We rent small robot arms to fruit packers and food labs, and they keep asking for a soft-fingered gripper that takes odd shapes without being reset: plums, pears, cucumbers, small cartons, anything from 10 to 100 mm across. It should hold 1.5 kg at rest, on dry goods of 40 to 80 mm, and open or close in under half a second, with the speed adjustable on site. It mustn't bruise ripe fruit. The arms are small, so keep it under 450 g and no more than 175 mm from tool plate to fingertips.

Our tool plate has a 12 mm spigot, 3 mm high, inside a 50 mm circle. Three M4 threads and one 4 mm dowel, up to 5 mm high, stand on that circle at quarter turns. Customers swap tools themselves with a straight hex driver. At the wrist there's 24 V, and also air at 2 to 7 bar from a switching valve, through two 6 mm tubes. A badly set regulator can send 10 bar. Rental kit gets bumped, covered in juice and wiped down every day, so count on a 100 N knock from any side near the root of a finger. When a finger tears, our fitter should be able to change it in ten minutes with hand tools.

We'd make 500 a year and want to stay around 150 euros each for parts and labour. We're a small machine shop with one fitter for assembly, and there's money for one production tool, not a row of them.

The designer's answer:

The payload sets the drive. 1.5 kg at rest is 14.7 N, carried by friction alone, and I take 0.4 as a cautious friction for dry skin or card. That asks for 37 N of pressing force in total. The fingers must also wrap, because a pear and a carton share no shape.

**How many fingers, and what moves them**

Three fingers at 120° centre a plum well, but a cucumber or carton gets two fingers on one side and a corner on the other. Two fingers let a long object swivel. I choose four, in two opposed pairs 33 mm apart, closing like two wide jaws.

Each finger is a soft wedge with cross ribs. Pressing its front wall makes the tip curl towards the work, so it needs no drive of its own. Inflated fingers would wrap too, but one cut would end the grip, and these units get hard use.

Both 24 V and air are at the wrist. A motor and screw would keep their grip when power fails. But 166 N at 50 mm/s is already 8 W at the rod, and the motor, screw, driver and sealing against juice would take too much of 150 euros and 450 g. One bought air cylinder does the job, and the valve is already on the arm. The price is that the grip goes with the air, and 1.5 kg can then drop on someone's hand or foot. A piloted check valve at the closing port must trap the air when the supply or a tube fails, with a hand vent to free the fingers; how long the trapped air holds has to be tested. Nor may the arm's valve open the fingers when the 24 V fails. If it springs back without power, the closing port takes the tube that it then feeds; if it stays where it was, either tube will do. With a valve that springs back, open fingers close at a power cut, so hands must stay clear of them. As long as the valve feeds the closing port, the vent alone can't free the fingers: the air must be shut off first, and the manual must say so.

**One rod, four levers**

The rod carries a crossbar, and four links join it to levers on the fingers. Each lever points inwards from its pivot, so retracting the rod closes the fingers. Levers pointing outwards would use the stronger push stroke, but their pins would stand at 37 + 15 = 52 mm from the centre and the crossbar would grow from 45 to about 112 mm.

With a 20 mm bore and 8 mm rod at 7 bar, less a tenth for seals, the pull is π/4 × (20² − 8²) × 0.7 × 0.9 = 166 N. Each link brings 41.5 N to a 15 mm lever. That gives 0.55 N m shut, 0.66 N m wide open and about 0.61 N m between. At 50 mm above the pivot each finger presses with 0.61/0.05 = 12 N. Four of them at friction 0.4 hold 19.5 N, against the 14.7 N needed. A 16 mm bore with a 6 mm rod pulls 109 N and would hold only 13 N. The hanging load pulls about 20 mm inside the pivots and tends to open the fingers, which trims the 19.5 N to 19.5 × 50 / (50 + 0.4 × 20) = 17 N.

A 20 mm lever would grip a third harder. It would put the links 5 mm nearer the rod, into the crossbar's 24 mm web, or the posts 5 mm further out on longer arms. I stay at 15 mm.

The pivots stand at x = ±37 mm, 65 mm above the tool plate. A stroke of 10.5 mm swings the fingers from 21° inwards to 19° outwards, and the tip gap goes from 3 to 123 mm. The cylinder has 15 mm of stroke. Its front bumper ends the opening, and two M3 cap heads under the crossbar end the closing.

**Fingers**

Each finger is about 83 mm long, 33 mm deep at the root and 4 mm at the tip, and narrows from 17 to 11 mm in width. Seven ribs stand at 10 mm pitch. The lowest runs into the root; the ends of the other six are 1 to 1.3 mm thick, with the draft, and act as hinges. The lower five have stiff middles of 2.1 to 2.4 mm. The walls grow from about 1.5 mm at the tip to 2.3 mm at the lowest rib, where the back wall is pressed hardest and could buckle. The gripping face has 104 low dots.

The material is TPU of 95 Shore A, in a polyether grade because of the daily wiping. Two thousand fingers a year justify the one production tool: an injection mould parted in the finger's middle plane, with 1° of draft and a slide for the dotted face. Printing them at two hours each would take 4,000 machine hours.

**Metal parts without more tooling**

All other made parts are 6061-T6, to be anodised (the model doesn't call for it yet), and need no tooling beyond simple jigs. The flange, base plate and side plates are laser cut. Posts, links and crossbar are milled, the rod adapter is turned, and the sleeves are parted from tube.

Two 1.5 mm side plates hold each finger, 17 mm apart. Sleeves on the three M3 screws set that gap, so tightening neither crushes the finger nor pinches the joints. The joints are 3 mm stainless dowel pins. Two separately drilled plates never agree exactly, so the inner plate grips both pins in 2.98 mm reamed holes, while the outer plate slips over them with 3.1 mm holes filled with retaining compound. Nylon spacers keep plates, post and link apart.

At 10 bar the full push is 314 N, or 79 N per link. The crossbar's web, measured through its screw holes, sees 157 × 10.8 / (18 × 4.5²/6) = 28 MPa.

The 100 N knock is harsher. With the finger wide open, a side plate's top corner stands 46.5 mm above the base plate. A knock there, along the pivot, puts about 410 N on the farther of the post's two M3 screws, or 81 MPa. It twists the base plate's 14 × 4 mm arm to 100 × 48.5 / (0.27 × 14 × 4²) = 80 MPa in shear. A2 screws of class 70 yield at 450 MPa, which leaves room for preload, but the parts list must name that class. 6061-T6 yields in shear at about 0.58 × 240 = 139 MPa, so the arm's full section passes too. The seat under the post leaves only 2.6 mm of the plate, and the stress there is still to be worked out; a thinner base plate would lose margin with the square of its thickness. Knocked inwards while shut, a finger loads its link with 100 × 22 / 12.8 = 172 N.

**Getting at the wrist screws, and the air**

The flange is 57 mm across, just enough to seat 7 mm M4 heads on the 50 mm circle. The base plate above is notched and waisted, so a straight driver reaches all three with the fingers open. The fourth place, under the air fittings, takes the dowel, which needs no tool.

Two bought speed control elbows screw into the cylinder's M5 ports and take the 6 mm tubes from the side. The upper one closes the fingers and the lower one opens them. There are no cables.

**Assembly and repair**

The flange and base plate go onto the cylinder, then the crossbar with its adapter onto the rod. Each holder is stacked flat in a nest on its inner plate, with post and link guiding the pins as they are pressed. It then drops into place with a key under the post in a milled seat. The key has 0.15 mm of play, so each post lines up with its link before its screws are tightened.

To change a finger, the fitter takes out its two root screws and draws the finger up from between the plates with its sleeves. The bonded pins stay put. A damaged holder comes off whole, by two post screws and one link pin.

**Check against the brief**

- **1.5 kg at rest, dry, 40 to 80 mm:** missed at 80 mm on the cautious estimate, and to be tested over the whole range. The 17 N above holds at mid-finger with the faces parallel, on work of about 35 mm. On wider work the faces lean outwards and the fingers must curl to hold; I estimate a pull-out of 16 to 23 N at friction 0.5. At the tips the grip falls to about 10 N, so heavy goods must sit at mid-finger. At the cautious friction of 0.4, 80 mm work may fall short of the rating: the low estimate drops to 16 × 0.4/0.5 = 12.8 N at best, under the 14.7 N needed. An arm that speeds up at 1 g doubles the load, and 12.8 / (2 × 9.81) = 0.65 kg, so the manual limits a moving arm to 0.6 kg and 1 g, for 40 to 80 mm work at mid-finger and 7 bar; as 12.8 N is a best case, that limit is to be tested too. The shortfall at 80 mm calls for a cylinder of larger bore, to be sized by pull-out tests on 80 mm work; the loads at 10 bar and the room beside the wrist screws must then be worked out again.
- **10 to 100 mm objects:** met for reach, with 3 to 120 mm between the dotted tips. A piece shorter than the 33 − 11 = 22 mm between the two pairs' tips has to be taken by one pair, which loads the rod off centre. The grip is weak at both ends of that range, an estimated 5 N on a 10 mm bar and 5 to 11 N at 120 mm.
- **Under half a second, adjustable:** 10.5 mm at 50 mm/s is 0.21 s; to be tested with the needles set.
- **No bruising:** to be tested. Turning the air down to 2 bar cuts the pull to 48 N, and the load that the fingers can hold with it. A larger bore raises that least pull, so ripe fruit must be tried with the new cylinder.
- **175 mm:** met, 155 mm at the highest point of the swing.
- **450 g:** open. The estimate is 390 g before the larger cylinder and the check valve; to be weighed with both, and with any guide rods.
- **Tool plate and straight driver:** open until the larger cylinder is chosen, since its body must leave room for the screw heads. With the 20 mm cylinder it is met with the fingers wide open, when a 3 mm hex blade passes the nearest nut by about 2 mm. The heads of two screws have no play past the base plate's notches, so these screws go in from the side, under the plate.
- **Air supply, and 10 bar:** the tubes fit, and the 20 mm cylinder and elbows are rated at 10 bar. The larger cylinder and the check valve must be too, and the valve must still open on 2 bar. The fingers' back walls at that pressure are to be tested.
- **100 N knock:** the post screws, in class 70, and the base arms' full section pass by calculation; the arms at the posts' seats are to be worked out, and the side plates and bonded pins are to be tested.
- **Juice and wiping:** to be tested. The linkage is open, so its greased pins will need fresh grease. Food contact isn't shown: the fingers need a TPU declared fit for it, and the pins a food-grade (H1) grease, and the model names neither.
- **Finger change in ten minutes:** to be tested. The nuts sit in the narrow space between the fingers and need a thin spanner.
- **150 euros:** not costed; prices for the made and bought parts and the fitter's time must be added up before release.

One weakness is built in: the rod is the crossbar's only guide. If only one pair of fingers meets the work, the rod's bearing takes 166 × 16.5 mm = 2.7 N m. At 10 bar it is 264 × 16.5 mm = 4.4 N m. This stays open: the larger cylinder must be one whose maker allows the moment that its own pull gives, or the crossbar needs guide rods.

The model below still has the 20 mm cylinder and no check valve. Both changes hold up its release, and together with any guide rods they may add no more than the 60 g left under the weight limit.

design.py (build123d, millimetres) builds the pieces and their assembly, and ends with product, the parts list, where each made piece names the folder of its shop programs. Its other words: bodies: what moves as one, the first standing still; joins: how the copies of a body hold; joints: a tree, each at 0 in the pose drawn; stops: copies that meet at the end of a range; loops: pins that close a linkage; cables: drawn only; order: each copy with the way it comes from, and how far; show: about six seconds of the product at work; stands: false if it is held, hung or bolted down; mounted: what a wall, door or bench holds; carries: the load of its use; yearly: how many are made in a year; spec: the ratings, loads, sizes and flows of such a product; drives: what moves each axis; tools: tool points with their payload. Part 1 of 2:

FILE: design.py
"""Four-finger soft adaptive gripper, air version: one compact cylinder swings four fin-ray fingers through a crossbar and links."""
from math import acos, atan2, cos, degrees, hypot, pi, radians, sin, sqrt, tan

from build123d import *


# ---- Fits
PIN_D = 3  # dowel pins, ISO 2338 m6
PRESS_D = 2.98  # reamed seat that grips a pin; each pin has one, and slips through all else
RUN_D = 3.03  # reamed bore that slips or turns on a pin
BOND_D = 3.1  # drilled hole round a bonded pin: its bond line of 0.05 takes up what the two side plates' hole distances differ by
SIDE_PLAY = 0.4  # of post and link between their spacers: two moulded spacers, the sleeve and the block stray 0.3 together
FORK_PLAY = 0.2
LEAD_IN, SHEET_LEAD_IN = 0.3, 0.2
SLIP = 0.06  # play of the sliding fits inside the bought units
M3_CLEAR, M4_CLEAR, M5_CLEAR = 3.2, 4.2, 5.3
PITCH = {3: 0.5, 4: 0.7, 5: 0.8}

# ---- Compact cylinder, bought: SDA 20 x 15, without magnet
BORE = 20
STROKE = 15  # its outer end is wide open; the stop screws end the closing with stroke to spare
ROD_D = 8
BODY_W = 34
BODY_L = 19.5 + STROKE
BODY_CHAMFER = 2
RIB_W, RIB_H, RIB_EDGE_R = 10.5, 2, 0.8  # raised face that carries the ports
SIDE_GROOVE_W, SIDE_GROOVE_DEPTH = 5, 4.5  # sensor grooves
RIB_GROOVE_W, RIB_GROOVE_DEPTH, RIB_GROOVE_X = 4.4, 3.4, 7.7
MOUNT_SQUARE = 24  # two M5 holes on one diagonal
MOUNT_RECESS_D, MOUNT_RECESS = 6.5, 4.5  # the SDA 20's counterbores, in both faces; the thread starts behind them
MOUNT_THREAD = 14  # from the face to the thread's end
MOUNT_SCREW_L = 16  # through base plate or flange and the counterbore, and 1.5 diameters into the thread
PORT_FROM_END = 7.5
PORT_DEPTH = 4.5
ORIFICE_D = 1.5
ROD_OUT = 5.5  # rod's end before the body, retracted
ROD_FLATS, ROD_FLATS_L, ROD_THREAD = 6, ROD_OUT, 8
CLIP_BORE, CLIP_GROOVE_D, CLIP_GROOVE_W, CLIP_T = 22, 23, 1.1, 1  # DIN 472 22 x 1
CLOSURE_SUNK, CLOSURE_RIM, CLOSURE_L = 2, 2, 4.5  # collar and rear cap
BOSS_D, BOSS_H = 13, 1.5  # the collar's boss round the rod
GASKET_CORD, SEAL_CORD, SQUEEZE = 1, 1.8, 0.15
BUMPER_D, BUMPER_BORE, BUMPER_T, BUMPER_SUNK = 15, 10, 0.5, 0.6
SPIGOT_D = 5  # the rod's end in the piston

# ---- Speed control elbow, M5 to 6 mm tube, bought; heights from the port's face
TUBE_D = 6
STUD_L = 3.5
STEM_D, STEM_FOOT_D = 6.4, 7.6
SWIVEL_D, SWIVEL_Z, SWIVEL_L = 9.8, 2, 7.6
HEX_AF, HEX_H, HEX_BOSS_H = 8, 2.6, 0.8
NEEDLE_D, NEEDLE_SEAT_Z = 3, 5.2
LOCK_D, LOCK_Z, LOCK_T, LOCK_FLUTES = 7.2, 15.2, 1.5, 24
KNOB_D, KNOB_Z, KNOB_L, KNOB_FLUTES = 5.3, 18.3, 4.2, 18
FLUTE_W = 0.35
SOCKET_Z = 6.5
NECK_D, NECK_BLEND_R = 6, 0.6
SOCKET_BACK_D, SOCKET_D = 10.2, 12.2
SOCKET_BACK_X, SOCKET_CONE_X, SOCKET_FULL_X, SOCKET_END_X = 8.5, 11.5, 14.5, 19.5
GUIDE_D, GUIDE_T = 11.6, 1.2
RELEASE_D, RELEASE_X, RELEASE_T = 11.4, 21.7, 1.6
AIRWAY_D, GALLERY_D, SOCKET_BORE = 2, 8, 9.2
STEM_CORD, STEM_RING_IN = 0.8, 0.9
THROTTLE_Z, BYPASS_Z, BYPASS_D = 6.8, 4.1, 0.8
CHECK_Z, TUBE_SEAL_X, CLAW_X, GUIDE_X = 4.6, 12, 14, 15.5
GUIDE_BORE, BARB_D, BARB_ROOM = 7.6, 8.2, 1.8  # the release ring is captive in the guide ring

# ---- Flange: it goes on the arm's own tool plate, and is no ISO 9409-1 face
FLANGE_D, FLANGE_T = 57, 3
WRIST_PCD = 50  # three M4 cap screws (ISO 4762), which a straight driver reaches, and a dowel
WRIST_DOWEL_D = 4  # H7 for an ISO 2338 pin up to 5 high; it lies under the elbows, where no tool need go
WRIST_PILOT_D = 12  # H7 for a spigot up to 3 high
SINK_HOLE_D, SINK_D = 7, 11.2  # ISO 10642 M5
KEYHOLE_SQUARE = 31  # the keyholes' slots end on a NEMA 17 square

# ---- Holder: x outward and y along the finger, from the pivot
PIVOT_X, PIVOT_Z = 37, 65
FINGER_PITCH = 33
LEAN = 14  # the fingers stand open by this angle
PLATE_T = 1.5
PLATE_GAP = 17
FINGER_X = -2.3  # the finger's centre line
ROOT_SCREW_Y, ROOT_SCREW_PITCH, SPARE_PITCH = 13.3, 18.5, 6
LEVER = (-14.9, 1.5)  # upper link pin
TIE_R, TIE_ANGLE = 6.5, -9  # the screw that ties the plates beside the pivot
PLATE_TOP, PLATE_TOP_W = 19, 29
PLATE_HIP = (14.7, 5)
PLATE_FOOT_Y, PLATE_FOOT_X = -4.9, (-1.5, 7.6)
PLATE_WAIST_Y, PLATE_WAIST_X = -2.4, -4.8
EAR_R = 4.9
PLATE_CORNER_R, PLATE_BLEND_R = 1, 3
SLEEVE_D, SLEEVE_CHAMFER = 5, 0.15  # from 5 x 0.9 tube; the tie's shank has one too, so that its nut can't pinch the pivot
SPACER_D, SPACER_T = 7, 1.5
LONG_PIN_L, SHORT_PIN_L = 22, 14
HOLDER_SCREW_L = 25  # through plates, sleeve and the 4 high lock nut, with two threads to spare

# ---- Finger: heights from the pivot
ROOT_Z = 7.5
TIP_Z, TIP_R, TIP_W = 88, 2.1, 11
WEDGE = 10  # half angle
TAPER_Z = 16.5  # the width tapers from here to the tip
WALL, ROOT_WALL = 1.5, 2.3  # at the tip and at the lowest rib, where the back wall must not buckle
RIB_Z, RIB_PITCH, RIBS = 18.7, 10, 7
HINGE_T, HINGE_L = 1, 5.7  # a rib's thin ends, from the finger's outside
RIB_T, RIB_RAMP = 2.1, 0.6  # its stiff middle
CELL_R, EDGE_R = 0.5, 0.4
ROOT_CELL_W, ROOT_BOSS_D = 14, 7.6  # cored out between the screws' bosses
ROOT_CORES = [(12.4, 16.5, 1.8), (13.2, 10.7, 2.2)]  # x, z and diameter of the cores beside each boss
DRAFT = 1
DOT_R, DOT_H, DOT_PITCH = 0.8, 0.35, 3
DOT_ROWS = [5] * 5 + [4] * 13 + [3] * 9
DOT_SPAN_ROOT, DOT_SPAN_TIP = 11.6, 7

# ---- Post and link
BLOCK_T = 8
BLOCK_W = PLATE_GAP - 2 * SPACER_T - SIDE_PLAY
POST_SCREW_PITCH = 7.2  # two M3 screws, whose flanged heads bridge the seat
POST_SCREW_L, POST_THREAD, POST_DRILL = 10, 9, 11
KEY_W, KEY_L, KEY_H, KEY_R = 5, 12, 1.2, 1.5  # seat in the base plate, and the key under each post that it places
KEY_PLAY, SEAT_DEPTH = 0.15, 1.4  # the play lets a post line up with its link before it is screwed tight
TIE_ROOM, OVERRUN = 0.5, 5  # the tie sleeve clears the post by this much, to so many degrees past wide open
LINK_L = 14.2
LINK_TOP, LINK_TOP_R = 4, 1
FORK_DEPTH = 9  # from the lower pin to the crown of the fork

# ---- Crossbar and rod adapter
BAR_PIN_X, BAR_PIN_Z = 18.5, 3
BAR_L, BAR_T, ARM_W, ARM_END_R = 45, 7, 6, 2
WEB_L, WEB_T, WEB_R = 24, 4.5, 2.5  # the web's corners end short of the links' cheeks
TONGUE_L, TONGUE_W, TONGUE_R = 33, 8, 1  # short enough for a link pin to be driven out past it
ADAPTER_D, ADAPTER_T, ADAPTER_PCD = 22, 3, 16
ROD_SEAT_D, PILOT_PLAY = 8.03, 0.05  # one reamed bore in the web centres the rod and the adapter
PILOT_H = 1.5  # the rod's end bears on the pilot, which so sets how wide the fingers open

# ---- Base plate
BASE_T = 4
FOOT_W = 14  # of the four arms that carry the posts
WAIST_W, WAIST_L, WAIST_RAMP, WAIST_R = 40, 39, 3, 3
NOTCH_X, NOTCH_R = 21.5, 5
BASE_CORNER_R = 0.5
OPENING_D = 22
STOP_X, STOP_H = 14.5, 3  # two cap heads end the closing stroke, with the fingertips 3 apart

# ---- Worked out
BASE_Z = FLANGE_T + BODY_L
DECK_Z = BASE_Z + BASE_T
POST_H = PIVOT_Z - DECK_Z
BASE_L, BASE_W = 2 * PIVOT_X + BLOCK_T, FINGER_PITCH + FOOT_W
FORK_W = ARM_W + FORK_PLAY
BAR_W = FINGER_PITCH + ARM_W
CHAMBER_Z = CLOSURE_SUNK + CLOSURE_L
PISTON_L = BODY_L - STROKE - 2 * (CHAMBER_Z + BUMPER_T)
PORT_Y = -BODY_W / 2 - RIB_H
PORTS_Z = (PORT_FROM_END, BODY_L - PORT_FROM_END)
ROD_L = BODY_L + ROD_OUT - CHAMBER_Z - BUMPER_T
HEX_Z = SWIVEL_Z + SWIVEL_L
CELL_WEDGE = degrees(atan2((TIP_Z - RIB_Z) * tan(radians(WEDGE)) - (ROOT_WALL - WALL), TIP_Z - RIB_Z))
STEM_RINGS_Z = (SWIVEL_Z + STEM_RING_IN, HEX_Z - STEM_RING_IN)
PORT_GLAND_H = STEM_CORD * (1 - SQUEEZE)


def polar(radius, angle):
    return radius * cos(radians(angle)), radius * sin(radians(angle))


TIE = polar(TIE_R, TIE_ANGLE)
ROOT_SCREWS = [(FINGER_X + side * ROOT_SCREW_PITCH / 2, ROOT_SCREW_Y) for side in (-1, 1)]
SPARE_HOLES = [(FINGER_X + side * SPARE_PITCH / 2, ROOT_SCREW_Y) for side in (-1, 1)]
HOLDER_SCREWS = [*ROOT_SCREWS, TIE]
HOLDER_PINS = [(0, 0), LEVER]
MOUNTS = [(side * MOUNT_SQUARE / 2, -side * MOUNT_SQUARE / 2) for side in (1, -1)]
*WRIST_SCREWS, WRIST_DOWEL = [polar(WRIST_PCD / 2, 90 * k) for k in range(4)]
ADAPTER_HOLES = [polar(ADAPTER_PCD / 2, 45 + 90 * k) for k in range(4)]
STOPS = [(STOP_X, 0), (-STOP_X, 0)]
POSTS = [(sx * PIVOT_X, sy * FINGER_PITCH / 2) for sx in (1, -1) for sy in (-1, 1)]
POST_SCREWS = [(x, y + side * POST_SCREW_PITCH / 2) for x, y in POSTS for side in (-1, 1)]

# ---- Linkage: slider and rocker
LEVER_R, LEVER_ANGLE = hypot(*LEVER), degrees(atan2(LEVER[1], LEVER[0]))


def upper_pin(lean):
    """x and z of the upper link pin when the finger leans outward by this angle."""
    x, z = polar(LEVER_R, LEVER_ANGLE - lean)
    return PIVOT_X + x, PIVOT_Z + z


def link_lean(lean):
    return 90 - degrees(acos((upper_pin(lean)[0] - BAR_PIN_X) / LINK_L))


def finger_lean(pin_z):
    """The finger's lean when the lower link pin stands at this height."""
    dx, dz = PIVOT_X - BAR_PIN_X, PIVOT_Z - pin_z
    reach = hypot(dx, dz)
    spread = degrees(acos((LEVER_R**2 + reach**2 - LINK_L**2) / (2 * LEVER_R * reach)))
    return LEVER_ANGLE - 180 - degrees(atan2(dz, dx)) + spread


LOWER_PIN_Z = upper_pin(LEAN)[1] - LINK_L * cos(radians(link_lean(LEAN)))
BAR_Z = LOWER_PIN_Z - BAR_PIN_Z
EXTENSION = BAR_Z + WEB_T - PILOT_H - BASE_Z - ROD_OUT  # the rod stands out by this much more than when retracted
CLOSING, OPENING = BAR_Z - DECK_Z - STOP_H, STROKE - EXTENSION
LEAN_SHUT, LEAN_OPEN = finger_lean(LOWER_PIN_Z - CLOSING), finger_lean(LOWER_PIN_Z + OPENING)

UP = (Align.CENTER, Align.CENTER, Align.MIN)
DOWN = (Align.CENTER, Align.CENTER, Align.MAX)


def round_edges(part, d):
    return part.edges().filter_by(GeomType.CIRCLE).filter_by(lambda e: abs(2 * e.radius - d) < 1e-3)


def corners_at(sketch, points):
    return [v for v in sketch.vertices() if any(hypot(v.X - x, v.Y - y) < 1e-3 for x, y in points)]


# ======== Made pieces
def wedge_half(z, inset=0, angle=WEDGE):
    """Half the finger's depth at height z, inset from its outside."""
    return (TIP_R - inset) / cos(radians(angle)) + (TIP_Z - z) * tan(radians(angle))


def wedge_outline(z, inset=0, angle=WEDGE):
    """The finger's round-tipped wedge from height z up."""
    x, rise = polar(TIP_R - inset, angle)
    half = wedge_half(z, inset, angle)
    with BuildSketch() as wedge:
        with BuildLine():
            Polyline((-x, TIP_Z + rise), (-half, z), (half, z), (x, TIP_Z + rise))
            ThreePointArc((x, TIP_Z + rise), (0, TIP_Z + TIP_R - inset), (-x, TIP_Z + rise))
        make_face()
    return wedge.sketch


def finger_cells():
    """The hollows between the walls and ribs, as they open on the finger's side."""
    levels = [RIB_Z + k * RIB_PITCH for k in range(RIBS)]
    inside = wedge_outline(RIB_Z, WALL, CELL_WEDGE)
    with BuildSketch() as cells:
        add(inside)
        with Locations(*[(0, z) for z in levels]):
            Rectangle(2 * wedge_half(ROOT_Z), HINGE_T, mode=Mode.SUBTRACT)
        with Locations((0, ROOT_Z + WALL)):
            Rectangle(ROOT_CELL_W, RIB_Z - RIB_T / 2 - ROOT_Z - WALL, align=(Align.CENTER, Align.MIN))
        with Locations(*[(x - FINGER_X, z) for x, z in ROOT_SCREWS]):
            Circle(ROOT_BOSS_D / 2, mode=Mode.SUBTRACT)
        fillet([v for v in cells.vertices() if v.Y < TIP_Z], CELL_R)
        for x, z, d in ROOT_CORES:
            with Locations((x, z), (-x, z)):
                Circle(d / 2)
        for z in levels:  # the ribs are stiff in the middle and hinge at their ends
            foot = wedge_half(z) - HINGE_L
            if foot > RIB_RAMP:
                crown = foot - RIB_RAMP
                half = [(foot, -HINGE_T / 2), (foot, HINGE_T / 2), (crown, RIB_T / 2)]
                with Locations((0, z)):
                    Polygon((crown, -RIB_T / 2), *half, *[(-x, y) for x, y in half[::-1]], (-crown, -RIB_T / 2), align=None, mode=Mode.SUBTRACT)
    return cells.sketch


def dot_centres():
    """Rows of grip dots up the gripping face, each the cap of a small ball."""
    for row, count in enumerate(DOT_ROWS):
        z = ROOT_Z + (row + 0.5) * DOT_PITCH * cos(radians(WEDGE))
        span = DOT_SPAN_ROOT + (DOT_SPAN_TIP - DOT_SPAN_ROOT) * row / (len(DOT_ROWS) - 1)
        for k in range(count):
            yield -wedge_half(z, DOT_R - DOT_H), span * (k / (count - 1) - 0.5), z


def make_finger():
    """Fin-ray finger about its centre line, gripping face toward -x, parted at y = 0."""
    outline, cells, half, top = wedge_outline(ROOT_Z), finger_cells(), PLATE_GAP / 2, TIP_Z + TIP_R
    with BuildPart() as finger:
        with BuildSketch(Plane.XZ) as wedge:
            add(outline)
            fillet(wedge.vertices().group_by(Axis.Y)[0], 2 * EDGE_R)
        extrude(amount=half, taper=DRAFT)
        with BuildSketch(Plane.YZ):
            Polygon((-half, TAPER_Z), (-TIP_W / 2, top), (-half, top), align=None)
        extrude(amount=wedge_half(ROOT_Z), both=True, mode=Mode.SUBTRACT)
        fillet([e for e in finger.edges() if max(v.Y for v in e.vertices()) < -1 and abs(e.center().Z - TAPER_Z) > 0.01], EDGE_R)
        mirror(about=Plane.XZ)
        with Locations(*dot_centres()):
            Sphere(DOT_R)
        for side in (1, -1):
            with BuildSketch(Plane.XZ.offset(side * half)):
                add(cells)
            extrude(amount=-side * half, taper=DRAFT, mode=Mode.SUBTRACT)
        with BuildSketch(Plane.XZ):
            with Locations(*[(x - FINGER_X, z) for x, z in ROOT_SCREWS]):
                Circle(SLEEVE_D / 2)
        extrude(amount=half, both=True, mode=Mode.SUBTRACT)
    return finger.part


def side_plate_outline():
    top = [(FINGER_X + side * PLATE_TOP_W / 2, PLATE_TOP) for side in (1, -1)]
    foot = [(x, PLATE_FOOT_Y) for x in PLATE_FOOT_X]
    waist = (PLATE_WAIST_X, PLATE_WAIST_Y)
    ear_in = (LEVER[0] + sqrt(EAR_R**2 - (LEVER[1] - PLATE_WAIST_Y) ** 2), PLATE_WAIST_Y)
    dx, dy = top[1][0] - LEVER[0], top[1][1] - LEVER[1]
    ear_out = Vector(LEVER) + Vector(polar(EAR_R, degrees(atan2(dy, dx) + acos(EAR_R / hypot(dx, dy)))))
    with BuildSketch() as outline:
        with BuildLine():
            Polyline(ear_in, waist, *foot, PLATE_HIP, *top, ear_out)
            ThreePointArc(ear_out, (LEVER[0], LEVER[1] - EAR_R), ear_in)
        make_face()
        fillet(corners_at(outline, top), PLATE_CORNER_R)
        fillet(corners_at(outline, [ear_in, waist, *foot, PLATE_HIP]), PLATE_BLEND_R)
    return outline.sketch


def side_plate(pin_hole):
    outline = side_plate_outline()
    with BuildPart() as plate:
        extrude(outline, amount=PLATE_T, dir=(0, 0, 1))
        with Locations(*HOLDER_SCREWS, *SPARE_HOLES):
            Hole(M3_CLEAR / 2)
        with Locations(*HOLDER_PINS):
            Hole(pin_hole / 2)
        chamfer(round_edges(plate, pin_hole), SHEET_LEAD_IN)  # on both faces, since a plate serves left and right
    return plate.part


def make_outer_plate():
    """Slips over the pins' outer ends, which are bonded into it."""
    return side_plate(BOND_D)


def make_inner_plate():
    """Grips both pins, which stand out alike on both sides of the holder."""
    return side_plate(PRESS_D)


def make_sleeve():
    """Sets the gap between the side plates, so that the screws neither crush the finger nor pinch the joints."""
    with BuildPart() as sleeve:
        Cylinder(SLEEVE_D / 2, PLATE_GAP, align=UP)
        chamfer(round_edges(sleeve, SLEEVE_D), SLEEVE_CHAMFER)
        Hole(M3_CLEAR / 2)
    return sleeve.part


def post_outline(height=POST_H):
    """Seen along the pivot, which is the origin; the cove clears the tie sleeve with the finger wide open."""
    side = BLOCK_T / 2
    head_r = (side + TIE_R - SLEEVE_D / 2 - TIE_ROOM) / 2
    head, cove = Vector(head_r - side, 0), Vector(polar(TIE_R, TIE_ANGLE - LEAN_OPEN - OVERRUN))
    cove_r, neck = (cove - head).length - head_r, head + (cove - head).normalized() * head_r
    cove_foot = (side, cove.Y - sqrt(cove_r**2 - (cove.X - side) ** 2))
    with BuildSketch() as outline:
        with BuildLine():
            Polyline((-side, 0), (-side, -height), (side, -height), cove_foot)
            RadiusArc(cove_foot, neck, cove_r)
            ThreePointArc(neck, (head.X, head_r), (-side, 0))
        make_face()
    return outline.sketch


def key_outline(play=0):
    """The seat in the base plate, or with its play the key under a post."""
    with BuildSketch() as outline:
        RectangleRounded(KEY_W - play, KEY_L - play, KEY_R)
    return outline.sketch


def make_post():
    outline, key = post_outline(), key_outline(KEY_PLAY)
    with BuildPart() as post:
        extrude(outline, amount=BLOCK_W / 2, both=True)
        Hole(RUN_D / 2)
        chamfer(round_edges(post, RUN_D), LEAD_IN)
        with BuildSketch(Plane.XZ.offset(POST_H)):
            add(key)
        extrude(amount=KEY_H)
        chamfer(post.faces().sort_by(Axis.Y)[0].edges(), LEAD_IN)
        with Locations(Plane.XZ.offset(POST_H + KEY_H)):
            with Locations((0, POST_SCREW_PITCH / 2), (0, -POST_SCREW_PITCH / 2)):
                Cylinder(3 / 2, POST_THREAD, align=DOWN, mode=Mode.SUBTRACT)  # M3
                Cylinder((3 - PITCH[3]) / 2, POST_DRILL, align=DOWN, mode=Mode.SUBTRACT)
    return post.part


def link_outline():
    """Seen along the pins; the lower pin is the origin."""
    with BuildSketch() as outline:
        Rectangle(BLOCK_T, LINK_L + LINK_TOP, align=(Align.CENTER, Align.MIN))
        fillet(outline.vertices().group_by(Axis.Y)[-1], LINK_TOP_R)
        Circle(BLOCK_T / 2)
    return outline.sketch


def make_link():
    outline = link_outline()
    with BuildPart() as link:
        extrude(outline, amount=BLOCK_W / 2, both=True)
        Hole(PRESS_D / 2)
        Cylinder(RUN_D / 2, BLOCK_W / 2, align=UP, mode=Mode.SUBTRACT)  # only the far cheek grips the pin, so pressing doesn't close the fork
        with Locations((0, LINK_L)):
            Hole(RUN_D / 2)
        faces = link.edges().filter_by(GeomType.CIRCLE).filter_by(lambda e: abs(2 * e.radius - PIN_D) < 0.1).group_by(Axis.Z)
        chamfer(faces[0] + faces[-1], LEAD_IN)
        mouth = -BLOCK_T / 2
        with BuildSketch(Plane.YZ):
            SlotOverall(2 * FORK_DEPTH, FORK_W)
            Polygon((mouth, -FORK_W / 2 - LEAD_IN), (mouth + LEAD_IN, -FORK_W / 2), (mouth + LEAD_IN, FORK_W / 2), (mouth, FORK_W / 2 + LEAD_IN), align=None)
        extrude(amount=BLOCK_T, both=True, mode=Mode.SUBTRACT)
    return link.part


def crossbar_outline():
    """Two arms on a web; the tongues land on the stop screws."""
    with BuildSketch() as outline:
        Rectangle(WEB_L, BAR_W)
        with GridLocations(0, FINGER_PITCH, 1, 2):
            Rectangle(BAR_L, ARM_W)
        Rectangle(TONGUE_L, TONGUE_W)
        fillet([v for v in outline.vertices() if abs(abs(v.X) - WEB_L / 2) < 1e-3], WEB_R)
        fillet([v for v in outline.vertices() if abs(abs(v.X) - TONGUE_L / 2) < 1e-3], TONGUE_R)
    return outline.sketch


def make_crossbar():
    outline = crossbar_outline()
    with BuildPart() as bar:
        extrude(outline, amount=BAR_T)
        ends = bar.edges().filter_by(Axis.Y).group_by(Axis.X)
        fillet(ends[0] + ends[-1], ARM_END_R)
        with Locations((0, 0, WEB_T)):
            Box(BAR_L, FINGER_PITCH - ARM_W, BAR_T, align=UP, mode=Mode.SUBTRACT)  # the adapter sits between the arms
        Hole(ROD_SEAT_D / 2)
        with Locations(*ADAPTER_HOLES):
            Hole(3 / 2)  # M3
        with Locations(*[(x, y, BAR_PIN_Z) for x in (BAR_PIN_X, -BAR_PIN_X) for y in (FINGER_PITCH / 2, -FINGER_PITCH / 2)]):
            Cylinder(RUN_D / 2, ARM_W, rotation=(90, 0, 0), mode=Mode.SUBTRACT)
        eyes = round_edges(bar, RUN_D).group_by(Axis.Y)
        chamfer(round_edges(bar, ROD_SEAT_D) + eyes[0] + eyes[-1], LEAD_IN)
    return bar.part


def make_rod_adapter():
    """A disc on top of the web, through which the rod pulls the crossbar down; the disc's underside is z = 0."""
    pilot_d = ROD_SEAT_D - PILOT_PLAY
    with BuildPart() as adapter:
        Cylinder(ADAPTER_D / 2, ADAPTER_T, align=UP)
        Cylinder(pilot_d / 2, PILOT_H, align=DOWN)
        chamfer(round_edges(adapter, ADAPTER_D) + [round_edges(adapter, pilot_d).sort_by(Axis.Z)[0]], LEAD_IN)
        Hole(M4_CLEAR / 2)
        with Locations(*ADAPTER_HOLES):
            Hole(M3_CLEAR / 2)
    return adapter.part


def keyholes(d):
    """The cylinder's two screw holes, each with a slot out along the diagonal."""
    with BuildSketch() as holes:
        for x, y in MOUNTS:
            end = Vector(x, y) * (KEYHOLE_SQUARE / MOUNT_SQUARE)
            with Locations((x, y)):
                Circle(d / 2)
            SlotCenterPoint((Vector(x, y) + end) / 2, end, M3_CLEAR)
    return holes.sketch


def base_plate_outline():
    with BuildSketch() as outline:
        Rectangle(BASE_L, BASE_W)
        with Locations(Location((0, BASE_W / 2), 180), Location((0, -BASE_W / 2))):
            Polygon((-WAIST_L / 2 - WAIST_RAMP, 0), (WAIST_L / 2 + WAIST_RAMP, 0), (WAIST_L / 2, (BASE_W - WAIST_W) / 2), (-WAIST_L / 2, (BASE_W - WAIST_W) / 2), align=None, mode=Mode.SUBTRACT)
        fillet([v for v in outline.vertices() if abs(v.X) < BASE_L / 2 - 1], WAIST_R)
        with GridLocations(BASE_L, 0, 2, 1):
            RectangleRounded(BASE_L - 2 * NOTCH_X, FINGER_PITCH - FOOT_W, NOTCH_R, mode=Mode.SUBTRACT)
        fillet([v for v in outline.vertices() if abs(v.X) > BASE_L / 2 - 1], BASE_CORNER_R)
    return outline.sketch


def make_base_plate():
    outline, holes, seat = base_plate_outline(), keyholes(M5_CLEAR), key_outline()
    with BuildPart() as plate:
        extrude(outline, amount=BASE_T)
        extrude(holes, amount=BASE_T, mode=Mode.SUBTRACT)
        Hole(OPENING_D / 2)
        with BuildSketch(Plane.XY.offset(BASE_T)):
            with Locations(*POSTS):
                add(seat)
        extrude(amount=-SEAT_DEPTH, mode=Mode.SUBTRACT)
        with Locations(*POST_SCREWS):
            Hole(M3_CLEAR / 2)
        with Locations(*STOPS):
            Hole(3 / 2)  # M3
    return plate.part


def make_flange():
    holes = keyholes(SINK_HOLE_D)
    with BuildPart() as flange:
        Cylinder(FLANGE_D / 2, FLANGE_T, align=UP)
        extrude(holes, amount=FLANGE_T, mode=Mode.SUBTRACT)
        with Locations(*MOUNTS):
            Cone(SINK_D / 2, SINK_HOLE_D / 2, (SINK_D - SINK_HOLE_D) / 2, align=UP, mode=Mode.SUBTRACT)  # the heads lie flush
        with Locations(*WRIST_SCREWS):
            Hole(M4_CLEAR / 2)
        with Locations(WRIST_DOWEL):
            Hole(WRIST_DOWEL_D / 2)
        Hole(WRIST_PILOT_D / 2)
        chamfer([round_edges(flange, d).sort_by(Axis.Z)[0] for d in (WRIST_DOWEL_D, WRIST_PILOT_D)], LEAD_IN)
    return flange.part


# ======== Bought: plain rings
def make_ring(outside, bore, height):
    with BuildPart() as ring:
        Cylinder(outside / 2, height, align=UP)
        Hole(bore / 2)
    return ring.part


def make_o_ring(bore, cord):
    with BuildPart() as ring:
        Torus((bore + cord) / 2, cord / 2)
    return ring.part


def gland_floor(wall_d, cord, way=-1):
    """Diameter of the groove that squeezes a cord against a bore (way -1) or a rod (way 1)."""
    return wall_d + way * 2 * cord * (1 - SQUEEZE)


def cut_gland(z, wall_d, cord, way=-1):
    """The groove for a seal at height z, as a cutter."""
    floor = gland_floor(wall_d, cord, way)
    with BuildPart() as gland:
        with BuildSketch(Plane.XZ):
            with Locations(((floor + wall_d) / 4, z)):
                Rectangle(abs(floor - wall_d) / 2, 1.3 * cord)
        revolve(axis=Axis.Z)
    return gland.part


# ======== Bought: compact cylinder 20 x 15
def make_cylinder_body():
    half = BODY_W / 2
    with BuildPart() as body:
        with BuildSketch() as section:
            Rectangle(BODY_W, BODY_W)
            chamfer(section.vertices(), BODY_CHAMFER)
            with Locations((0, -half)):
                RectangleRounded(RIB_W, 2 * RIB_H, RIB_EDGE_R)
            with Locations((RIB_GROOVE_X, -half), (-RIB_GROOVE_X, -half)):
                SlotOverall(2 * RIB_GROOVE_DEPTH, RIB_GROOVE_W, rotation=90, mode=Mode.SUBTRACT)
            with PolarLocations(half, 3, angular_range=180, endpoint=True):
                SlotOverall(2 * SIDE_GROOVE_DEPTH, SIDE_GROOVE_W, mode=Mode.SUBTRACT)
            Circle(BORE / 2, mode=Mode.SUBTRACT)
            with Locations(*MOUNTS):
                Circle((5 - PITCH[5]) / 2, mode=Mode.SUBTRACT)
        extrude(amount=BODY_L)
        for z, way in ((0, UP), (BODY_L, DOWN)):
            inward = 1 if way is UP else -1
            with Locations((0, 0, z)):
                Cylinder(CLIP_BORE / 2, CLOSURE_SUNK + CLOSURE_RIM, align=way, mode=Mode.SUBTRACT)
                with Locations((0, 0, inward * (CLOSURE_SUNK - CLIP_GROOVE_W))):
                    Cylinder(CLIP_GROOVE_D / 2, CLIP_GROOVE_W, align=way, mode=Mode.SUBTRACT)
                with Locations(*MOUNTS):
                    Cylinder(MOUNT_RECESS_D / 2, MOUNT_RECESS, align=way, mode=Mode.SUBTRACT)
                    Cylinder(5 / 2, MOUNT_THREAD, align=way, mode=Mode.SUBTRACT)
            with Locations(Location((0, PORT_Y, z + inward * PORT_FROM_END), (90, 0, 0))):
                Cylinder(5 / 2, PORT_DEPTH, align=DOWN, mode=Mode.SUBTRACT)  # M5 port
            with Locations(Location((0, PORT_Y, z + inward * (CHAMBER_Z + ORIFICE_D / 2)), (90, 0, 0))):
                Cylinder(ORIFICE_D / 2, -PORT_Y, align=DOWN, mode=Mode.SUBTRACT)
    return body.part


GASKET_Z = (CLOSURE_RIM + CLOSURE_L) / 2
ROD_SEAL_Z = CLOSURE_RIM


def make_rear_cap():
    """Its outer face is z = 0, and z runs into the bore."""
    gland = cut_gland(GASKET_Z, BORE, GASKET_CORD)
    with BuildPart() as cap:
        Cylinder((CLIP_BORE - SLIP) / 2, CLOSURE_RIM, align=UP)
        Cylinder((BORE - SLIP) / 2, CLOSURE_L, align=UP)
        add(gland, mode=Mode.SUBTRACT)
        with Locations((0, 0, CLOSURE_L)):
            Cylinder(BUMPER_D / 2, BUMPER_SUNK, align=DOWN, mode=Mode.SUBTRACT)
    return cap.part


def make_collar():
    """The rear cap's shape, with a boss, the rod's bearing and the groove of its seal."""
    cap, gland = make_rear_cap(), cut_gland(ROD_SEAL_Z, ROD_D, SEAL_CORD, 1)
    with BuildPart() as collar:
        add(cap)
        Cylinder(BOSS_D / 2, CLOSURE_SUNK + BOSS_H, align=DOWN)
        Hole((ROD_D + SLIP) / 2)
        add(gland, mode=Mode.SUBTRACT)
    return collar.part


def make_circlip():
    outer, band, lug, gap = CLIP_GROOVE_D / 2, 2.2, 4, 5
    with BuildPart() as clip:
        with BuildSketch():
            Circle(outer)
            Circle(outer - band, mode=Mode.SUBTRACT)
            with Locations((0, outer)):
                Rectangle(gap + 2 * lug, lug + 0.6, align=(Align.CENTER, Align.MAX))
                Rectangle(gap, 2 * lug + 2, mode=Mode.SUBTRACT)
            Circle(outer, mode=Mode.INTERSECT)
            with Locations(*[(side * (gap + lug) / 2, outer - 3.2) for side in (-1, 1)]):
                Circle(0.9, mode=Mode.SUBTRACT)  # for the pliers
        extrude(amount=CLIP_T)
    return clip.part


def make_piston():
    gland = cut_gland(PISTON_L / 2, BORE, SEAL_CORD)
    with BuildPart() as piston:
        Cylinder(BORE / 2 - SLIP, PISTON_L, align=UP)
        chamfer(piston.edges().filter_by(GeomType.CIRCLE), 0.5)
        add(gland, mode=Mode.SUBTRACT)
        Hole(SPIGOT_D / 2)
    return piston.part


def make_piston_rod():
    with BuildPart() as rod:
        Cylinder(SPIGOT_D / 2, ROD_L, align=UP)
        with Locations((0, 0, ROD_L)):
            Cylinder(ROD_D / 2, ROD_L - PISTON_L, align=DOWN)
        chamfer(round_edges(rod, ROD_D).sort_by(Axis.Z)[-1], LEAD_IN)
        with Locations((0, 0, ROD_L)):
            Cylinder(4 / 2, ROD_THREAD, align=DOWN, mode=Mode.SUBTRACT)  # M4
            with GridLocations(0, ROD_FLATS + ROD_D, 1, 2):
                Box(ROD_D, ROD_D, ROD_FLATS_L, align=DOWN, mode=Mode.SUBTRACT)  # flats for a spanner
    return rod.part


# ======== Bought: speed control elbow; z runs out of the port, and the tube comes in from +x
def along_socket(x):
    return Location((x, 0, SOCKET_Z), (0, 90, 0))


def make_elbow_stem():
    glands = [cut_gland(z, STEM_D, STEM_CORD) for z in STEM_RINGS_Z]
    with BuildPart() as stem:
        with BuildSketch(Plane.XY.offset(HEX_Z)):
            RegularPolygon(HEX_AF / 2, 6, major_radius=False)
        extrude(amount=HEX_H)
        with Locations((0, 0, HEX_Z)):
            Cone(HEX_AF / 2 + HEX_H * tan(radians(60)), HEX_AF / 2, HEX_H, align=UP, mode=Mode.INTERSECT)
        Cylinder(STEM_D / 2, HEX_Z + HEX_H + HEX_BOSS_H, align=UP)
        Cylinder(STEM_FOOT_D / 2, SWIVEL_Z, align=UP)
        Cylinder(5 / 2 + 1.3 * STEM_CORD, PORT_GLAND_H, align=UP, mode=Mode.SUBTRACT)  # for the seal on the port's face
        with Locations((0, 0, PORT_GLAND_H)):
            Cylinder(5 / 2, PORT_GLAND_H + STUD_L, align=DOWN)  # M5
        add(glands, mode=Mode.SUBTRACT)
        Hole(AIRWAY_D / 2)
        with Locations((0, 0, NEEDLE_SEAT_Z)):
            Cylinder(NEEDLE_D / 2, HEX_Z, align=UP, mode=Mode.SUBTRACT)
        with Locations((0, 0, THROTTLE_Z)):  # throttled way, past the needle
            Cylinder(ORIFICE_D / 2, STEM_FOOT_D, rotation=(0, 90, 0), mode=Mode.SUBTRACT)
        with Locations((0, 0, BYPASS_Z)):  # free way in, past the check seal
            Cylinder(BYPASS_D / 2, STEM_FOOT_D, rotation=(90, 0, 0), mode=Mode.SUBTRACT)
    return stem.part


def make_elbow_body():
    with BuildPart() as body:
        with BuildSketch(Plane.XY.offset(SOCKET_Z)):
            Polygon((0, 0), (SOCKET_END_X, 0), (SOCKET_END_X, SOCKET_D / 2), (SOCKET_FULL_X, SOCKET_D / 2), (SOCKET_CONE_X, SOCKET_BACK_D / 2),
                    (SOCKET_BACK_X, SOCKET_BACK_D / 2), (SOCKET_BACK_X, NECK_D / 2), (0, NECK_D / 2), align=None)
        revolve(axis=Axis((0, 0, SOCKET_Z), (1, 0, 0)))
        fillet(round_edges(body, SOCKET_BACK_D).sort_by(Axis.X)[0], 0.6)
        with Locations((0, 0, SWIVEL_Z)):
            Cylinder(SWIVEL_D / 2, SWIVEL_L, align=UP, rotation=(0, 0, 180))
        fillet(body.edges().filter_by(GeomType.BSPLINE), NECK_BLEND_R)
        Hole((STEM_D + SLIP) / 2)
        with Locations((0, 0, SWIVEL_Z + SWIVEL_L / 2)):
            Cylinder(GALLERY_D / 2, SWIVEL_L - 2 * (STEM_RING_IN + STEM_CORD), mode=Mode.SUBTRACT)
        for x, d in ((0, AIRWAY_D), (SOCKET_BACK_X + 1, TUBE_D + 0.2), (TUBE_SEAL_X, SOCKET_BORE)):
            with Locations(along_socket(x)):
                Cylinder(d / 2, SOCKET_END_X, align=UP, mode=Mode.SUBTRACT)
    return body.part


def make_check_seal():
    """A cup whose lip lets air in past the needle and shuts against the exhaust."""
    lip = STEM_D / 2 + (GALLERY_D - STEM_D) / 2 / (1 - SQUEEZE)
    with BuildPart() as seal:
        with BuildSketch(Plane.XZ):
            Polygon((STEM_D / 2, 0), (lip, 0), (lip, 0.5), (STEM_D / 2 + 0.3, 1.1), (STEM_D / 2, 1.1), align=None)
        revolve(axis=Axis.Z)
    return seal.part


def make_needle():
    tip, shank = NEEDLE_SEAT_Z + 0.4, SOCKET_Z + 2
    with BuildPart() as needle:
        with Locations((0, 0, shank)):
            Cylinder(NEEDLE_D / 2, KNOB_Z + KNOB_L / 2 - shank, align=UP)
            Cone(0.3, AIRWAY_D / 2, shank - tip, align=DOWN)
    return needle.part


def make_knurled(d, height, flutes, bore_depth):
    """The needle's knob and its lock nut."""
    with BuildPart() as wheel:
        Cylinder(d / 2, height, align=UP)
        chamfer(wheel.edges().filter_by(GeomType.CIRCLE), LEAD_IN)
        with PolarLocations(d / 2, flutes, start_angle=180 / flutes):
            Box(FLUTE_W, FLUTE_W, height, rotation=(0, 0, 45), align=UP, mode=Mode.SUBTRACT)
        Cylinder(NEEDLE_D / 2, bore_depth, align=UP, mode=Mode.SUBTRACT)
    return wheel.part


def make_tube_claw():
    with BuildPart() as claw:
        with BuildSketch(Plane.XZ):
            Polygon((TUBE_D / 2, 0), (TUBE_D / 2 + 1, 1.2), (SOCKET_BORE / 2, 1.2), (SOCKET_BORE / 2, 1.5), (TUBE_D / 2 + 0.9, 1.5), (TUBE_D / 2, 0.4), align=None)
        revolve(axis=Axis.Z)
    return claw.part


def make_guide_ring():
    with BuildPart() as ring:
        Cylinder(GUIDE_D / 2, GUIDE_T, align=UP)
        Cylinder(SOCKET_BORE / 2, SOCKET_END_X - GUIDE_X, align=DOWN)
        Hole(GUIDE_BORE / 2)
        with Locations((0, 0, GUIDE_X - SOCKET_END_X)):
            Cylinder(BARB_D / 2 + 0.1, BARB_ROOM, align=UP, mode=Mode.SUBTRACT)
    return ring.part


def make_release_ring():
    with BuildPart() as ring:
        Cylinder(RELEASE_D / 2, RELEASE_T, align=UP)
        fillet(ring.edges().filter_by(GeomType.CIRCLE), 0.4)
        Cylinder((GUIDE_BORE - SLIP) / 2, RELEASE_X - GUIDE_X - BARB_ROOM, align=DOWN)
        with Locations((0, 0, GUIDE_X + BARB_ROOM - RELEASE_X)):
            Cone(TUBE_D / 2 + 0.4, BARB_D / 2, BARB_ROOM / 2, align=DOWN)
        Hole(TUBE_D / 2 + 0.1)
    return ring.part


# ======== Bought: fasteners
BUTTON_HEAD = {3: (5.7, 1.65, 2), 5: (9.5, 2.75, 3)}  # ISO 7380: diameter, height, key
FLANGED_HEAD, HEAD_FLANGE_T, HEAD_DOME_D = {3: (6.9, 1.65, 2)}, 0.7, 5.2  # ISO 7380-2
CAP_HEAD = {3: (5.5, 3, 2.5), 4: (7, 4, 3)}  # ISO 4762


def make_screw(kind, d, length):
    head, height, key = {"button": BUTTON_HEAD, "flanged": FLANGED_HEAD, "cap": CAP_HEAD, "countersunk": {5: (SINK_D, 0, 3)}}[kind][d]
    r, end = head / 2, 0.12 * d
    with BuildPart() as screw:
        with BuildSketch(Plane.XZ):
            with BuildLine():
                neck = (d / 2, d / 2 - r if kind == "countersunk" else 0)
                Polyline((0, height), (0, -length), (d / 2 - end, -length), (d / 2, end - length), neck, (r, 0))
                if kind == "button":
                    Line((r, 0), (r, 0.15 * height))
                    RadiusArc((r, 0.15 * height), (0.65 * key, height), -0.55 * head)
                    Line((0.65 * key, height), (0, height))
                elif kind == "flanged":
                    Polyline((r, 0), (r, HEAD_FLANGE_T), (HEAD_DOME_D / 2, HEAD_FLANGE_T))
                    RadiusArc((HEAD_DOME_D / 2, HEAD_FLANGE_T), (0.65 * key, height), -0.55 * HEAD_DOME_D)
                    Line((0.65 * key, height), (0, height))
                elif kind == "cap":
                    Polyline((r, 0), (r, 0.9 * height), (r - 0.1 * height, height), (0, height))
                else:
                    Line((r, 0), (0, 0))
            make_face()
        revolve(axis=Axis.Z)
        with BuildSketch(Plane.XY.offset(height)):
            RegularPolygon(key / 2, 6, major_radius=False)
        extrude(amount=-0.55 * key, mode=Mode.SUBTRACT)
    return screw.part


def make_lock_nut():
    """ISO 10511 M3."""
    flats, hexagon, height = 5.5, 2.4, 4
    with BuildPart() as nut:
        with BuildSketch():
            RegularPolygon(flats / 2, 6, major_radius=False)
        extrude(amount=hexagon)
        Cylinder(2.6, height, align=UP)
        fillet(nut.edges().sort_by(Axis.Z)[-1], 0.6)
        Hole(3 / 2)
    return nut.part


def make_pin(length):
    with BuildPart() as pin:
        Cylinder(PIN_D / 2, length, align=UP)
        chamfer(pin.edges().filter_by(GeomType.CIRCLE), LEAD_IN)
    return pin.part


# ======== Places
STATIONS = [(sx, sy) for sx in (1, -1) for sy in (-1, 1)]  # the four fingers, by the signs of x and y
FLIP = Rot(180, 0, 0)
UPRIGHT = Rot(90, 0, 0)  # stands a flat outline in the plane in which the fingers swing


def station(sx, sy):
    return Pos(0, sy * FINGER_PITCH / 2, 0) * Rot(0, 0, 0 if sx > 0 else 180)


def holder(sx, sy):
    return station(sx, sy) * Pos(PIVOT_X, 0, PIVOT_Z) * Rot(0, LEAN, 0)


def plate_place(sx, sy, way):
    """A holder's outer plate (way 1) or inner plate (way -1)."""
    return holder(sx, sy) * Pos(0, PLATE_T / 2 + way * sx * sy * (PLATE_GAP + PLATE_T) / 2, 0) * UPRIGHT


def face_outboard(sx, sy):
    """Stands a link up with the cheek that the pin slips through on the outside."""
    return UPRIGHT * Rot(0, 180 if sx * sy > 0 else 0, 0)


def crosswise(frame, sx, sy, point, out):
    """On a pin or screw of a station, this far outboard of its middle plane, with z pointing outboard."""
    return frame * Pos(point[0], sx * sy * out, point[1]) * Rot(-90 * sx * sy, 0, 0)

if __name__ == "__main__":
    finger, sleeve, post, link = make_finger(), make_sleeve(), make_post(), make_link()
    outer_plate, inner_plate = make_outer_plate(), make_inner_plate()
    holder_screw, lock_nut, spacer = make_screw("button", 3, HOLDER_SCREW_L), make_lock_nut(), make_ring(SPACER_D, M3_CLEAR, SPACER_T)
    long_pin, short_pin = make_pin(LONG_PIN_L), make_pin(SHORT_PIN_L)
    post_screw, base_screw, flange_screw = make_screw("flanged", 3, POST_SCREW_L), make_screw("button", 5, MOUNT_SCREW_L), make_screw("countersunk", 5, MOUNT_SCREW_L)
    bar_screw, stop_screw = make_screw("cap", 3, 8), make_screw("cap", 3, 4)
    circlip, bumper = make_circlip(), make_ring(BUMPER_D, BUMPER_BORE, BUMPER_SUNK + BUMPER_T)
    gasket = make_o_ring(gland_floor(BORE, GASKET_CORD), GASKET_CORD)
    stem, elbow_body, needle, check_seal = make_elbow_stem(), make_elbow_body(), make_needle(), make_check_seal()
    knob, needle_nut = make_knurled(KNOB_D, KNOB_L, KNOB_FLUTES, KNOB_L / 2), make_knurled(LOCK_D, LOCK_T, LOCK_FLUTES, LOCK_T)
    stem_ring, port_seal = make_o_ring(gland_floor(STEM_D, STEM_CORD), STEM_CORD), make_o_ring(5, STEM_CORD)
    tube_seal = make_ring(SOCKET_BORE, TUBE_D - 0.4, CLAW_X - TUBE_SEAL_X)
    claw, guide_ring, release_ring = make_tube_claw(), make_guide_ring(), make_release_ring()

    rear, front = Pos(0, 0, FLANGE_T + CLOSURE_SUNK), Pos(0, 0, BASE_Z - CLOSURE_SUNK) * FLIP
    piston = Pos(0, 0, FLANGE_T + CHAMBER_Z + BUMPER_T + EXTENSION)
    ports = [Pos(0, PORT_Y, FLANGE_T + z) * UPRIGHT for z in PORTS_Z]
    outboard = PLATE_GAP / 2 + PLATE_T

    assembly = Compound(children=[
        Pos(0, 0, 0) * make_flange(),  # Flange-1
        *[Pos(x, y, 0) * FLIP * flange_screw for x, y in MOUNTS],  # Flange screw
        Pos(0, 0, FLANGE_T) * make_cylinder_body(),  # Cylinder body-1
        rear * make_rear_cap(),  # Cylinder cap-1
        front * make_collar(),  # Cylinder collar-1
        *[end * Pos(0, 0, -CLIP_T) * circlip for end in (rear, front)],  # Cylinder circlip
        *[end * Pos(0, 0, GASKET_Z) * gasket for end in (rear, front)],  # Cylinder gasket
        *[end * Pos(0, 0, CLOSURE_L - BUMPER_SUNK) * bumper for end in (rear, front)],  # Cylinder bumper
        front * Pos(0, 0, ROD_SEAL_Z) * make_o_ring(gland_floor(ROD_D, SEAL_CORD, 1) - 2 * SEAL_CORD, SEAL_CORD),  # Rod seal-1
        piston * make_piston_rod(),  # Piston rod-1
        piston * make_piston(),  # Piston-1
        piston * Pos(0, 0, PISTON_L / 2) * make_o_ring(gland_floor(BORE, SEAL_CORD), SEAL_CORD),  # Piston seal-1
        *[port * stem for port in ports],  # Elbow stem
        *[port * elbow_body for port in ports],  # Elbow body
        *[port * needle for port in ports],  # Elbow needle
        *[port * Pos(0, 0, KNOB_Z) * knob for port in ports],  # Elbow knob
        *[port * Pos(0, 0, LOCK_Z) * needle_nut for port in ports],  # Elbow lock nut
        *[port * Pos(0, 0, z) * stem_ring for port in ports for z in STEM_RINGS_Z],  # Elbow O-ring
        *[port * Pos(0, 0, PORT_GLAND_H / 2) * port_seal for port in ports],  # Elbow port seal
        *[port * Pos(0, 0, CHECK_Z) * check_seal for port in ports],  # Elbow check seal
        *[port * along_socket(TUBE_SEAL_X) * tube_seal for port in ports],  # Elbow tube seal
        *[port * along_socket(CLAW_X) * claw for port in ports],  # Elbow claw
        *[port * along_socket(SOCKET_END_X) * guide_ring for port in ports],  # Elbow guide ring
        *[port * along_socket(RELEASE_X) * release_ring for port in ports],  # Elbow release ring
        Pos(0, 0, BASE_Z) * make_base_plate(),  # Base plate-1
        *[Pos(x, y, DECK_Z) * base_screw for x, y in MOUNTS],  # Base screw
        *[Pos(x, y, DECK_Z) * stop_screw for x, y in STOPS],  # Stop screw
        *[station(*s) * Pos(PIVOT_X, 0, PIVOT_Z) * UPRIGHT * post for s in STATIONS],  # Post
        *[Pos(x, y, BASE_Z) * FLIP * post_screw for x, y in POST_SCREWS],  # Post screw
        Pos(0, 0, BAR_Z) * make_crossbar(),  # Crossbar-1
        Pos(0, 0, BAR_Z + WEB_T) * make_rod_adapter(),  # Rod adapter-1
        Pos(0, 0, BAR_Z + WEB_T + ADAPTER_T) * make_screw("cap", 4, 10),  # Rod screw-1
        *[Pos(x, y, BAR_Z + WEB_T + ADAPTER_T) * bar_screw for x, y in ADAPTER_HOLES],  # Crossbar screw
        *[station(*s) * Pos(BAR_PIN_X, 0, LOWER_PIN_Z) * Rot(0, link_lean(LEAN), 0) * face_outboard(*s) * link for s in STATIONS],  # Link
        *[crosswise(station(*s), *s, (BAR_PIN_X, LOWER_PIN_Z), -SHORT_PIN_L / 2) * short_pin for s in STATIONS],  # Link pin
        *[holder(*s) * Pos(FINGER_X, 0, 0) * finger for s in STATIONS],  # Finger
        *[plate_place(*s, 1) * outer_plate for s in STATIONS],  # Outer plate
        *[plate_place(*s, -1) * inner_plate for s in STATIONS],  # Inner plate
        *[crosswise(holder(*s), *s, p, -PLATE_GAP / 2) * sleeve for s in STATIONS for p in HOLDER_SCREWS],  # Sleeve
        *[crosswise(holder(*s), *s, p, outboard) * holder_screw for s in STATIONS for p in HOLDER_SCREWS],  # Holder screw
        *[crosswise(holder(*s), *s, p, -outboard) * FLIP * lock_nut for s in STATIONS for p in HOLDER_SCREWS],  # Lock nut
        *[crosswise(holder(*s), *s, p, -LONG_PIN_L / 2) * long_pin for s in STATIONS for p in HOLDER_PINS],  # Holder pin
        *[crosswise(holder(*s), *s, p, out) * spacer for s in STATIONS for p in HOLDER_PINS for out in (-PLATE_GAP / 2, PLATE_GAP / 2 - SPACER_T)],  # Spacer
    ])


# ======== Product
def copies(name, count, group=0):
    """The names of one group of this many copies."""
    return [f"{name}-{group * count + k + 1}" for k in range(count)]


def thread(d, start, end, male=False):
    return {"male": male, "d": d, "pitch": PITCH[d], "from": list(start), "to": list(end)}


def made(folder, material, finish="aluminium", **more):
    return {"folder": folder, "material": material, "finish": finish, **more}


def of_unit(unit, material, finish, grams, **more):
    return {"bought": unit, "material": material, "finish": finish, "grams": grams, **more}


def fastener(name):
    return {"bought": name, "finish": "stainless steel"}


CYLINDER = f"compact air cylinder SDA{BORE}x{STROKE}, bore {BORE}, stroke {STROKE}, double acting, inside thread M4, 10 bar"
ELBOW = "speed control elbow SL6-M5, meter-out, push-in 6 mm tube, 10 bar"
ALLOY = "aluminium 6061-T6"
SUPPLY_BAR, MOST_BAR, SEAL_LOSS = 7, 10, 0.1
PUSH_AREA, PULL_AREA = pi / 4 * BORE**2, pi / 4 * (BORE**2 - ROD_D**2)
PUSH, PULL = (round(area * SUPPLY_BAR / 10 * (1 - SEAL_LOSS)) for area in (PUSH_AREA, PULL_AREA))
KNOCK = 100  # newtons, on a holder

CYLINDER_FIXED = ["Cylinder body-1", "Cylinder cap-1", "Cylinder collar-1", "Rod seal-1", *copies("Cylinder circlip", 2), *copies("Cylinder gasket", 2), *copies("Cylinder bumper", 2)]
CYLINDER_MOVING = ["Piston rod-1", "Piston-1", "Piston seal-1"]
ELBOW_PARTS = ["stem", "body", "needle", "knob", "lock nut", "port seal", "check seal", "tube seal", "claw", "guide ring", "release ring"]
HOLDER_PARTS = {"Finger": 1, "Outer plate": 1, "Inner plate": 1, "Sleeve": 3, "Holder screw": 3, "Lock nut": 3, "Holder pin": 2, "Spacer": 4}
LINK_LEANS = [link_lean(lean) - link_lean(LEAN) for lean in (LEAN_SHUT, LEVER_ANGLE - 180, LEAN_OPEN)]

bodies = {"frame": ["Flange-1"], "crossbar": [*CYLINDER_MOVING, "Rod adapter-1", "Rod screw-1", "Crossbar-1", *copies("Crossbar screw", 4)]}
joints = [{"name": "rod", "type": "slide", "on": "frame", "moves": "crossbar", "at": [0, 0, BASE_Z], "axis": [0, 0, 1], "range": [-CLOSING, OPENING]}]
joins = [["Cylinder bumper-1", "Cylinder cap-1", "press"], ["Cylinder bumper-2", "Cylinder collar-1", "press"]]
joins += [[f"Elbow {a}-{n}", f"Elbow {b}-{n}", "press"] for n in (1, 2) for a, b in (("knob", "needle"), ("guide ring", "body"))]
loops, holder_steps = [], []
for k, (sx, sy) in enumerate(STATIONS):
    n, y, axis, outside, inside = k + 1, sy * FINGER_PITCH / 2, [0, sx, 0], [0, sy, 0], [0, -sy, 0]
    part = {name: copies(name, count, k) for name, count in HOLDER_PARTS.items()}
    bodies[f"link {n}"] = [f"Link-{n}", f"Link pin-{n}"]
    bodies[f"finger {n}"] = sum(part.values(), [])
    joints += [
        {"name": f"finger {n}", "type": "hinge", "on": "frame", "moves": f"finger {n}", "at": [sx * PIVOT_X, y, PIVOT_Z], "axis": axis, "range": [LEAN_SHUT - LEAN, LEAN_OPEN - LEAN]},
        {"name": f"link {n}", "type": "hinge", "on": "crossbar", "moves": f"link {n}", "at": [sx * BAR_PIN_X, y, LOWER_PIN_Z], "axis": axis, "range": [min(LINK_LEANS), max(LINK_LEANS)]}]
    loops.append({"between": [f"link {n}", f"finger {n}"], "at": [sx * upper_pin(LEAN)[0], y, upper_pin(LEAN)[1]], "axis": axis})
    joins.append([f"Link pin-{n}", f"Link-{n}", "press"])
    joins += [[pin, f"{plate} plate-{n}", how] for pin in part["Holder pin"] for plate, how in (("Inner", "press"), ("Outer", "glue"))]
    holder_steps += [
        {"group": f"holder {n}", "steps": [  # stacked flat in a nest, on its inner plate
            {"put": part["Inner plate"]},
            {"put": part["Spacer"][::2], "from": outside, "travel": 10},
            {"put": [f"Post-{n}", f"Link-{n}"], "from": outside, "travel": 10},
            {"put": part["Holder pin"], "from": outside, "travel": 25},  # the bores of post and link guide them square, and two blind holes in the nest stop them
            {"put": part["Spacer"][1::2], "from": outside, "travel": 10},
            {"group": f"finger and sleeves {n}", "steps": [{"put": part["Finger"]}, {"put": part["Sleeve"][:2], "from": outside, "travel": 25}]},
            {"put": [f"@finger and sleeves {n}"], "from": outside, "travel": 25},
            {"put": part["Sleeve"][2:], "from": outside, "travel": 25},
            {"put": part["Outer plate"], "from": outside, "travel": 10},  # its pin holes take activator; retaining compound for gaps to 0.2 is run in once the screws are tight
            {"put": part["Holder screw"], "from": outside, "travel": 30},
            {"put": part["Lock nut"], "from": inside, "travel": 10}]},
        {"put": [f"@holder {n}"], "from": [0, 0, 1], "travel": 30},
        {"put": [f"Link pin-{n}"], "from": outside, "travel": 20},  # pressed against a block behind the far cheek
        *[{"put": [screw], "from": [0, 0, -1], "travel": 20} for screw in copies("Post screw", 2, k)]]  # tightened once the linkage runs freely by hand

product = {
    "name": "Four-finger soft adaptive gripper, air driven",
    "yearly": 500,
    "pieces": {
        "Finger": made("finger", "TPU", "#5cc4d8 plastic"),  # polyether grade, 95 Shore A, with a modulus of 30 MPa or more
        "Outer plate": made("outer_plate", ALLOY),
        "Inner plate": made("inner_plate", ALLOY),
        "Base plate": made("base_plate", ALLOY),
        "Flange": made("flange", ALLOY),
        "Post": made("post", ALLOY),
        "Link": made("link", ALLOY),
        "Crossbar": made("crossbar", ALLOY),
        "Rod adapter": made("rod_adapter", ALLOY),
        "Sleeve": made("sleeve", ALLOY),
        "Cylinder body": of_unit(CYLINDER, "aluminium", "aluminium", 64, threads=[
            *[thread(5, (x, y, a), (x, y, b)) for x, y in MOUNTS for a, b in ((MOUNT_RECESS, MOUNT_THREAD), (BODY_L - MOUNT_RECESS, BODY_L - MOUNT_THREAD))],
            *[thread(5, (0, PORT_Y, z), (0, PORT_Y + PORT_DEPTH, z)) for z in PORTS_Z]]),
        "Cylinder cap": of_unit(CYLINDER, "aluminium", "aluminium", 4),
        "Cylinder collar": of_unit(CYLINDER, "aluminium", "aluminium", 3.9),
        "Cylinder circlip": of_unit(CYLINDER, "spring steel", "blackened steel", 1.1),
        "Cylinder gasket": of_unit(CYLINDER, "rubber NBR", "black rubber", 0.06),
        "Cylinder bumper": of_unit(CYLINDER, "TPU", "#d9c48a plastic", 0.1),
        "Rod seal": of_unit(CYLINDER, "rubber NBR", "black rubber", 0.1),
        "Piston rod": of_unit(CYLINDER, "stainless steel", "chrome", 10.7, threads=[
            thread(4, (0, 0, ROD_L), (0, 0, ROD_L - ROD_THREAD)), thread(SPIGOT_D, (0, 0, PISTON_L), (0, 0, 0), male=True)]),
        "Piston": of_unit(CYLINDER, "aluminium", "aluminium", 3.7, threads=[thread(SPIGOT_D, (0, 0, PISTON_L), (0, 0, 0))]),
        "Piston seal": of_unit(CYLINDER, "rubber NBR", "black rubber", 0.18),
        "Elbow stem": of_unit(ELBOW, "brass", "brass", 3.9, threads=[thread(5, (0, 0, 0), (0, 0, -STUD_L), male=True)]),
        "Elbow body": of_unit(ELBOW, "pbt", "black plastic", 1.8),
        "Elbow needle": of_unit(ELBOW, "stainless steel", "stainless steel", 0.7),
        "Elbow knob": of_unit(ELBOW, "brass", "brass", 0.7),
        "Elbow lock nut": of_unit(ELBOW, "brass", "brass", 0.5),
        "Elbow O-ring": of_unit(ELBOW, "rubber NBR", "black rubber", 0.01),
        "Elbow port seal": of_unit(ELBOW, "rubber NBR", "black rubber", 0.01),
        "Elbow check seal": of_unit(ELBOW, "rubber NBR", "black rubber", 0.02),
        "Elbow tube seal": of_unit(ELBOW, "rubber NBR", "black rubber", 0.14),
        "Elbow claw": of_unit(ELBOW, "stainless steel", "stainless steel", 0.12),
        "Elbow guide ring": of_unit(ELBOW, "brass", "nickel", 1.1),
        "Elbow release ring": of_unit(ELBOW, "pom", "#1f3fe0 plastic", 0.35),
        "Holder screw": fastener(f"ISO7380 M3x{HOLDER_SCREW_L}"),
        "Lock nut": fastener("ISO10511 M3"),
        "Post screw": {**fastener(f"flanged button head screw M3 x {POST_SCREW_L}, ISO 7380-2, A2"), "material": "stainless steel", "grams": 0.85,
                       "threads": [thread(3, (0, 0, 0), (0, 0, -POST_SCREW_L), male=True)]},
        "Base screw": fastener(f"ISO7380 M5x{MOUNT_SCREW_L}"),
        "Flange screw": fastener(f"ISO10642 M5x{MOUNT_SCREW_L}"),
        "Rod screw": fastener("ISO4762 M4x10"),
        "Crossbar screw": fastener("ISO4762 M3x8"),
        "Stop screw": fastener("ISO4762 M3x4"),
        "Holder pin": fastener(f"ISO2338 {PIN_D}x{LONG_PIN_L}"),
        "Link pin": fastener(f"ISO2338 {PIN_D}x{SHORT_PIN_L}"),
        "Spacer": {"bought": f"nylon spacer washer M3, {M3_CLEAR} x {SPACER_D} x {SPACER_T}", "material": "PA6", "finish": "white plastic", "grams": 0.05},
    },
    "bodies": bodies,
    "joins": joins,
    "joints": joints,
    "loops": loops,
    "stops": [{"joint": "rod", "at": -CLOSING, "between": ["Crossbar-1", "Stop screw-1"]},
              {"joint": "rod", "at": OPENING, "between": ["Piston-1", "Cylinder bumper-2"]}],
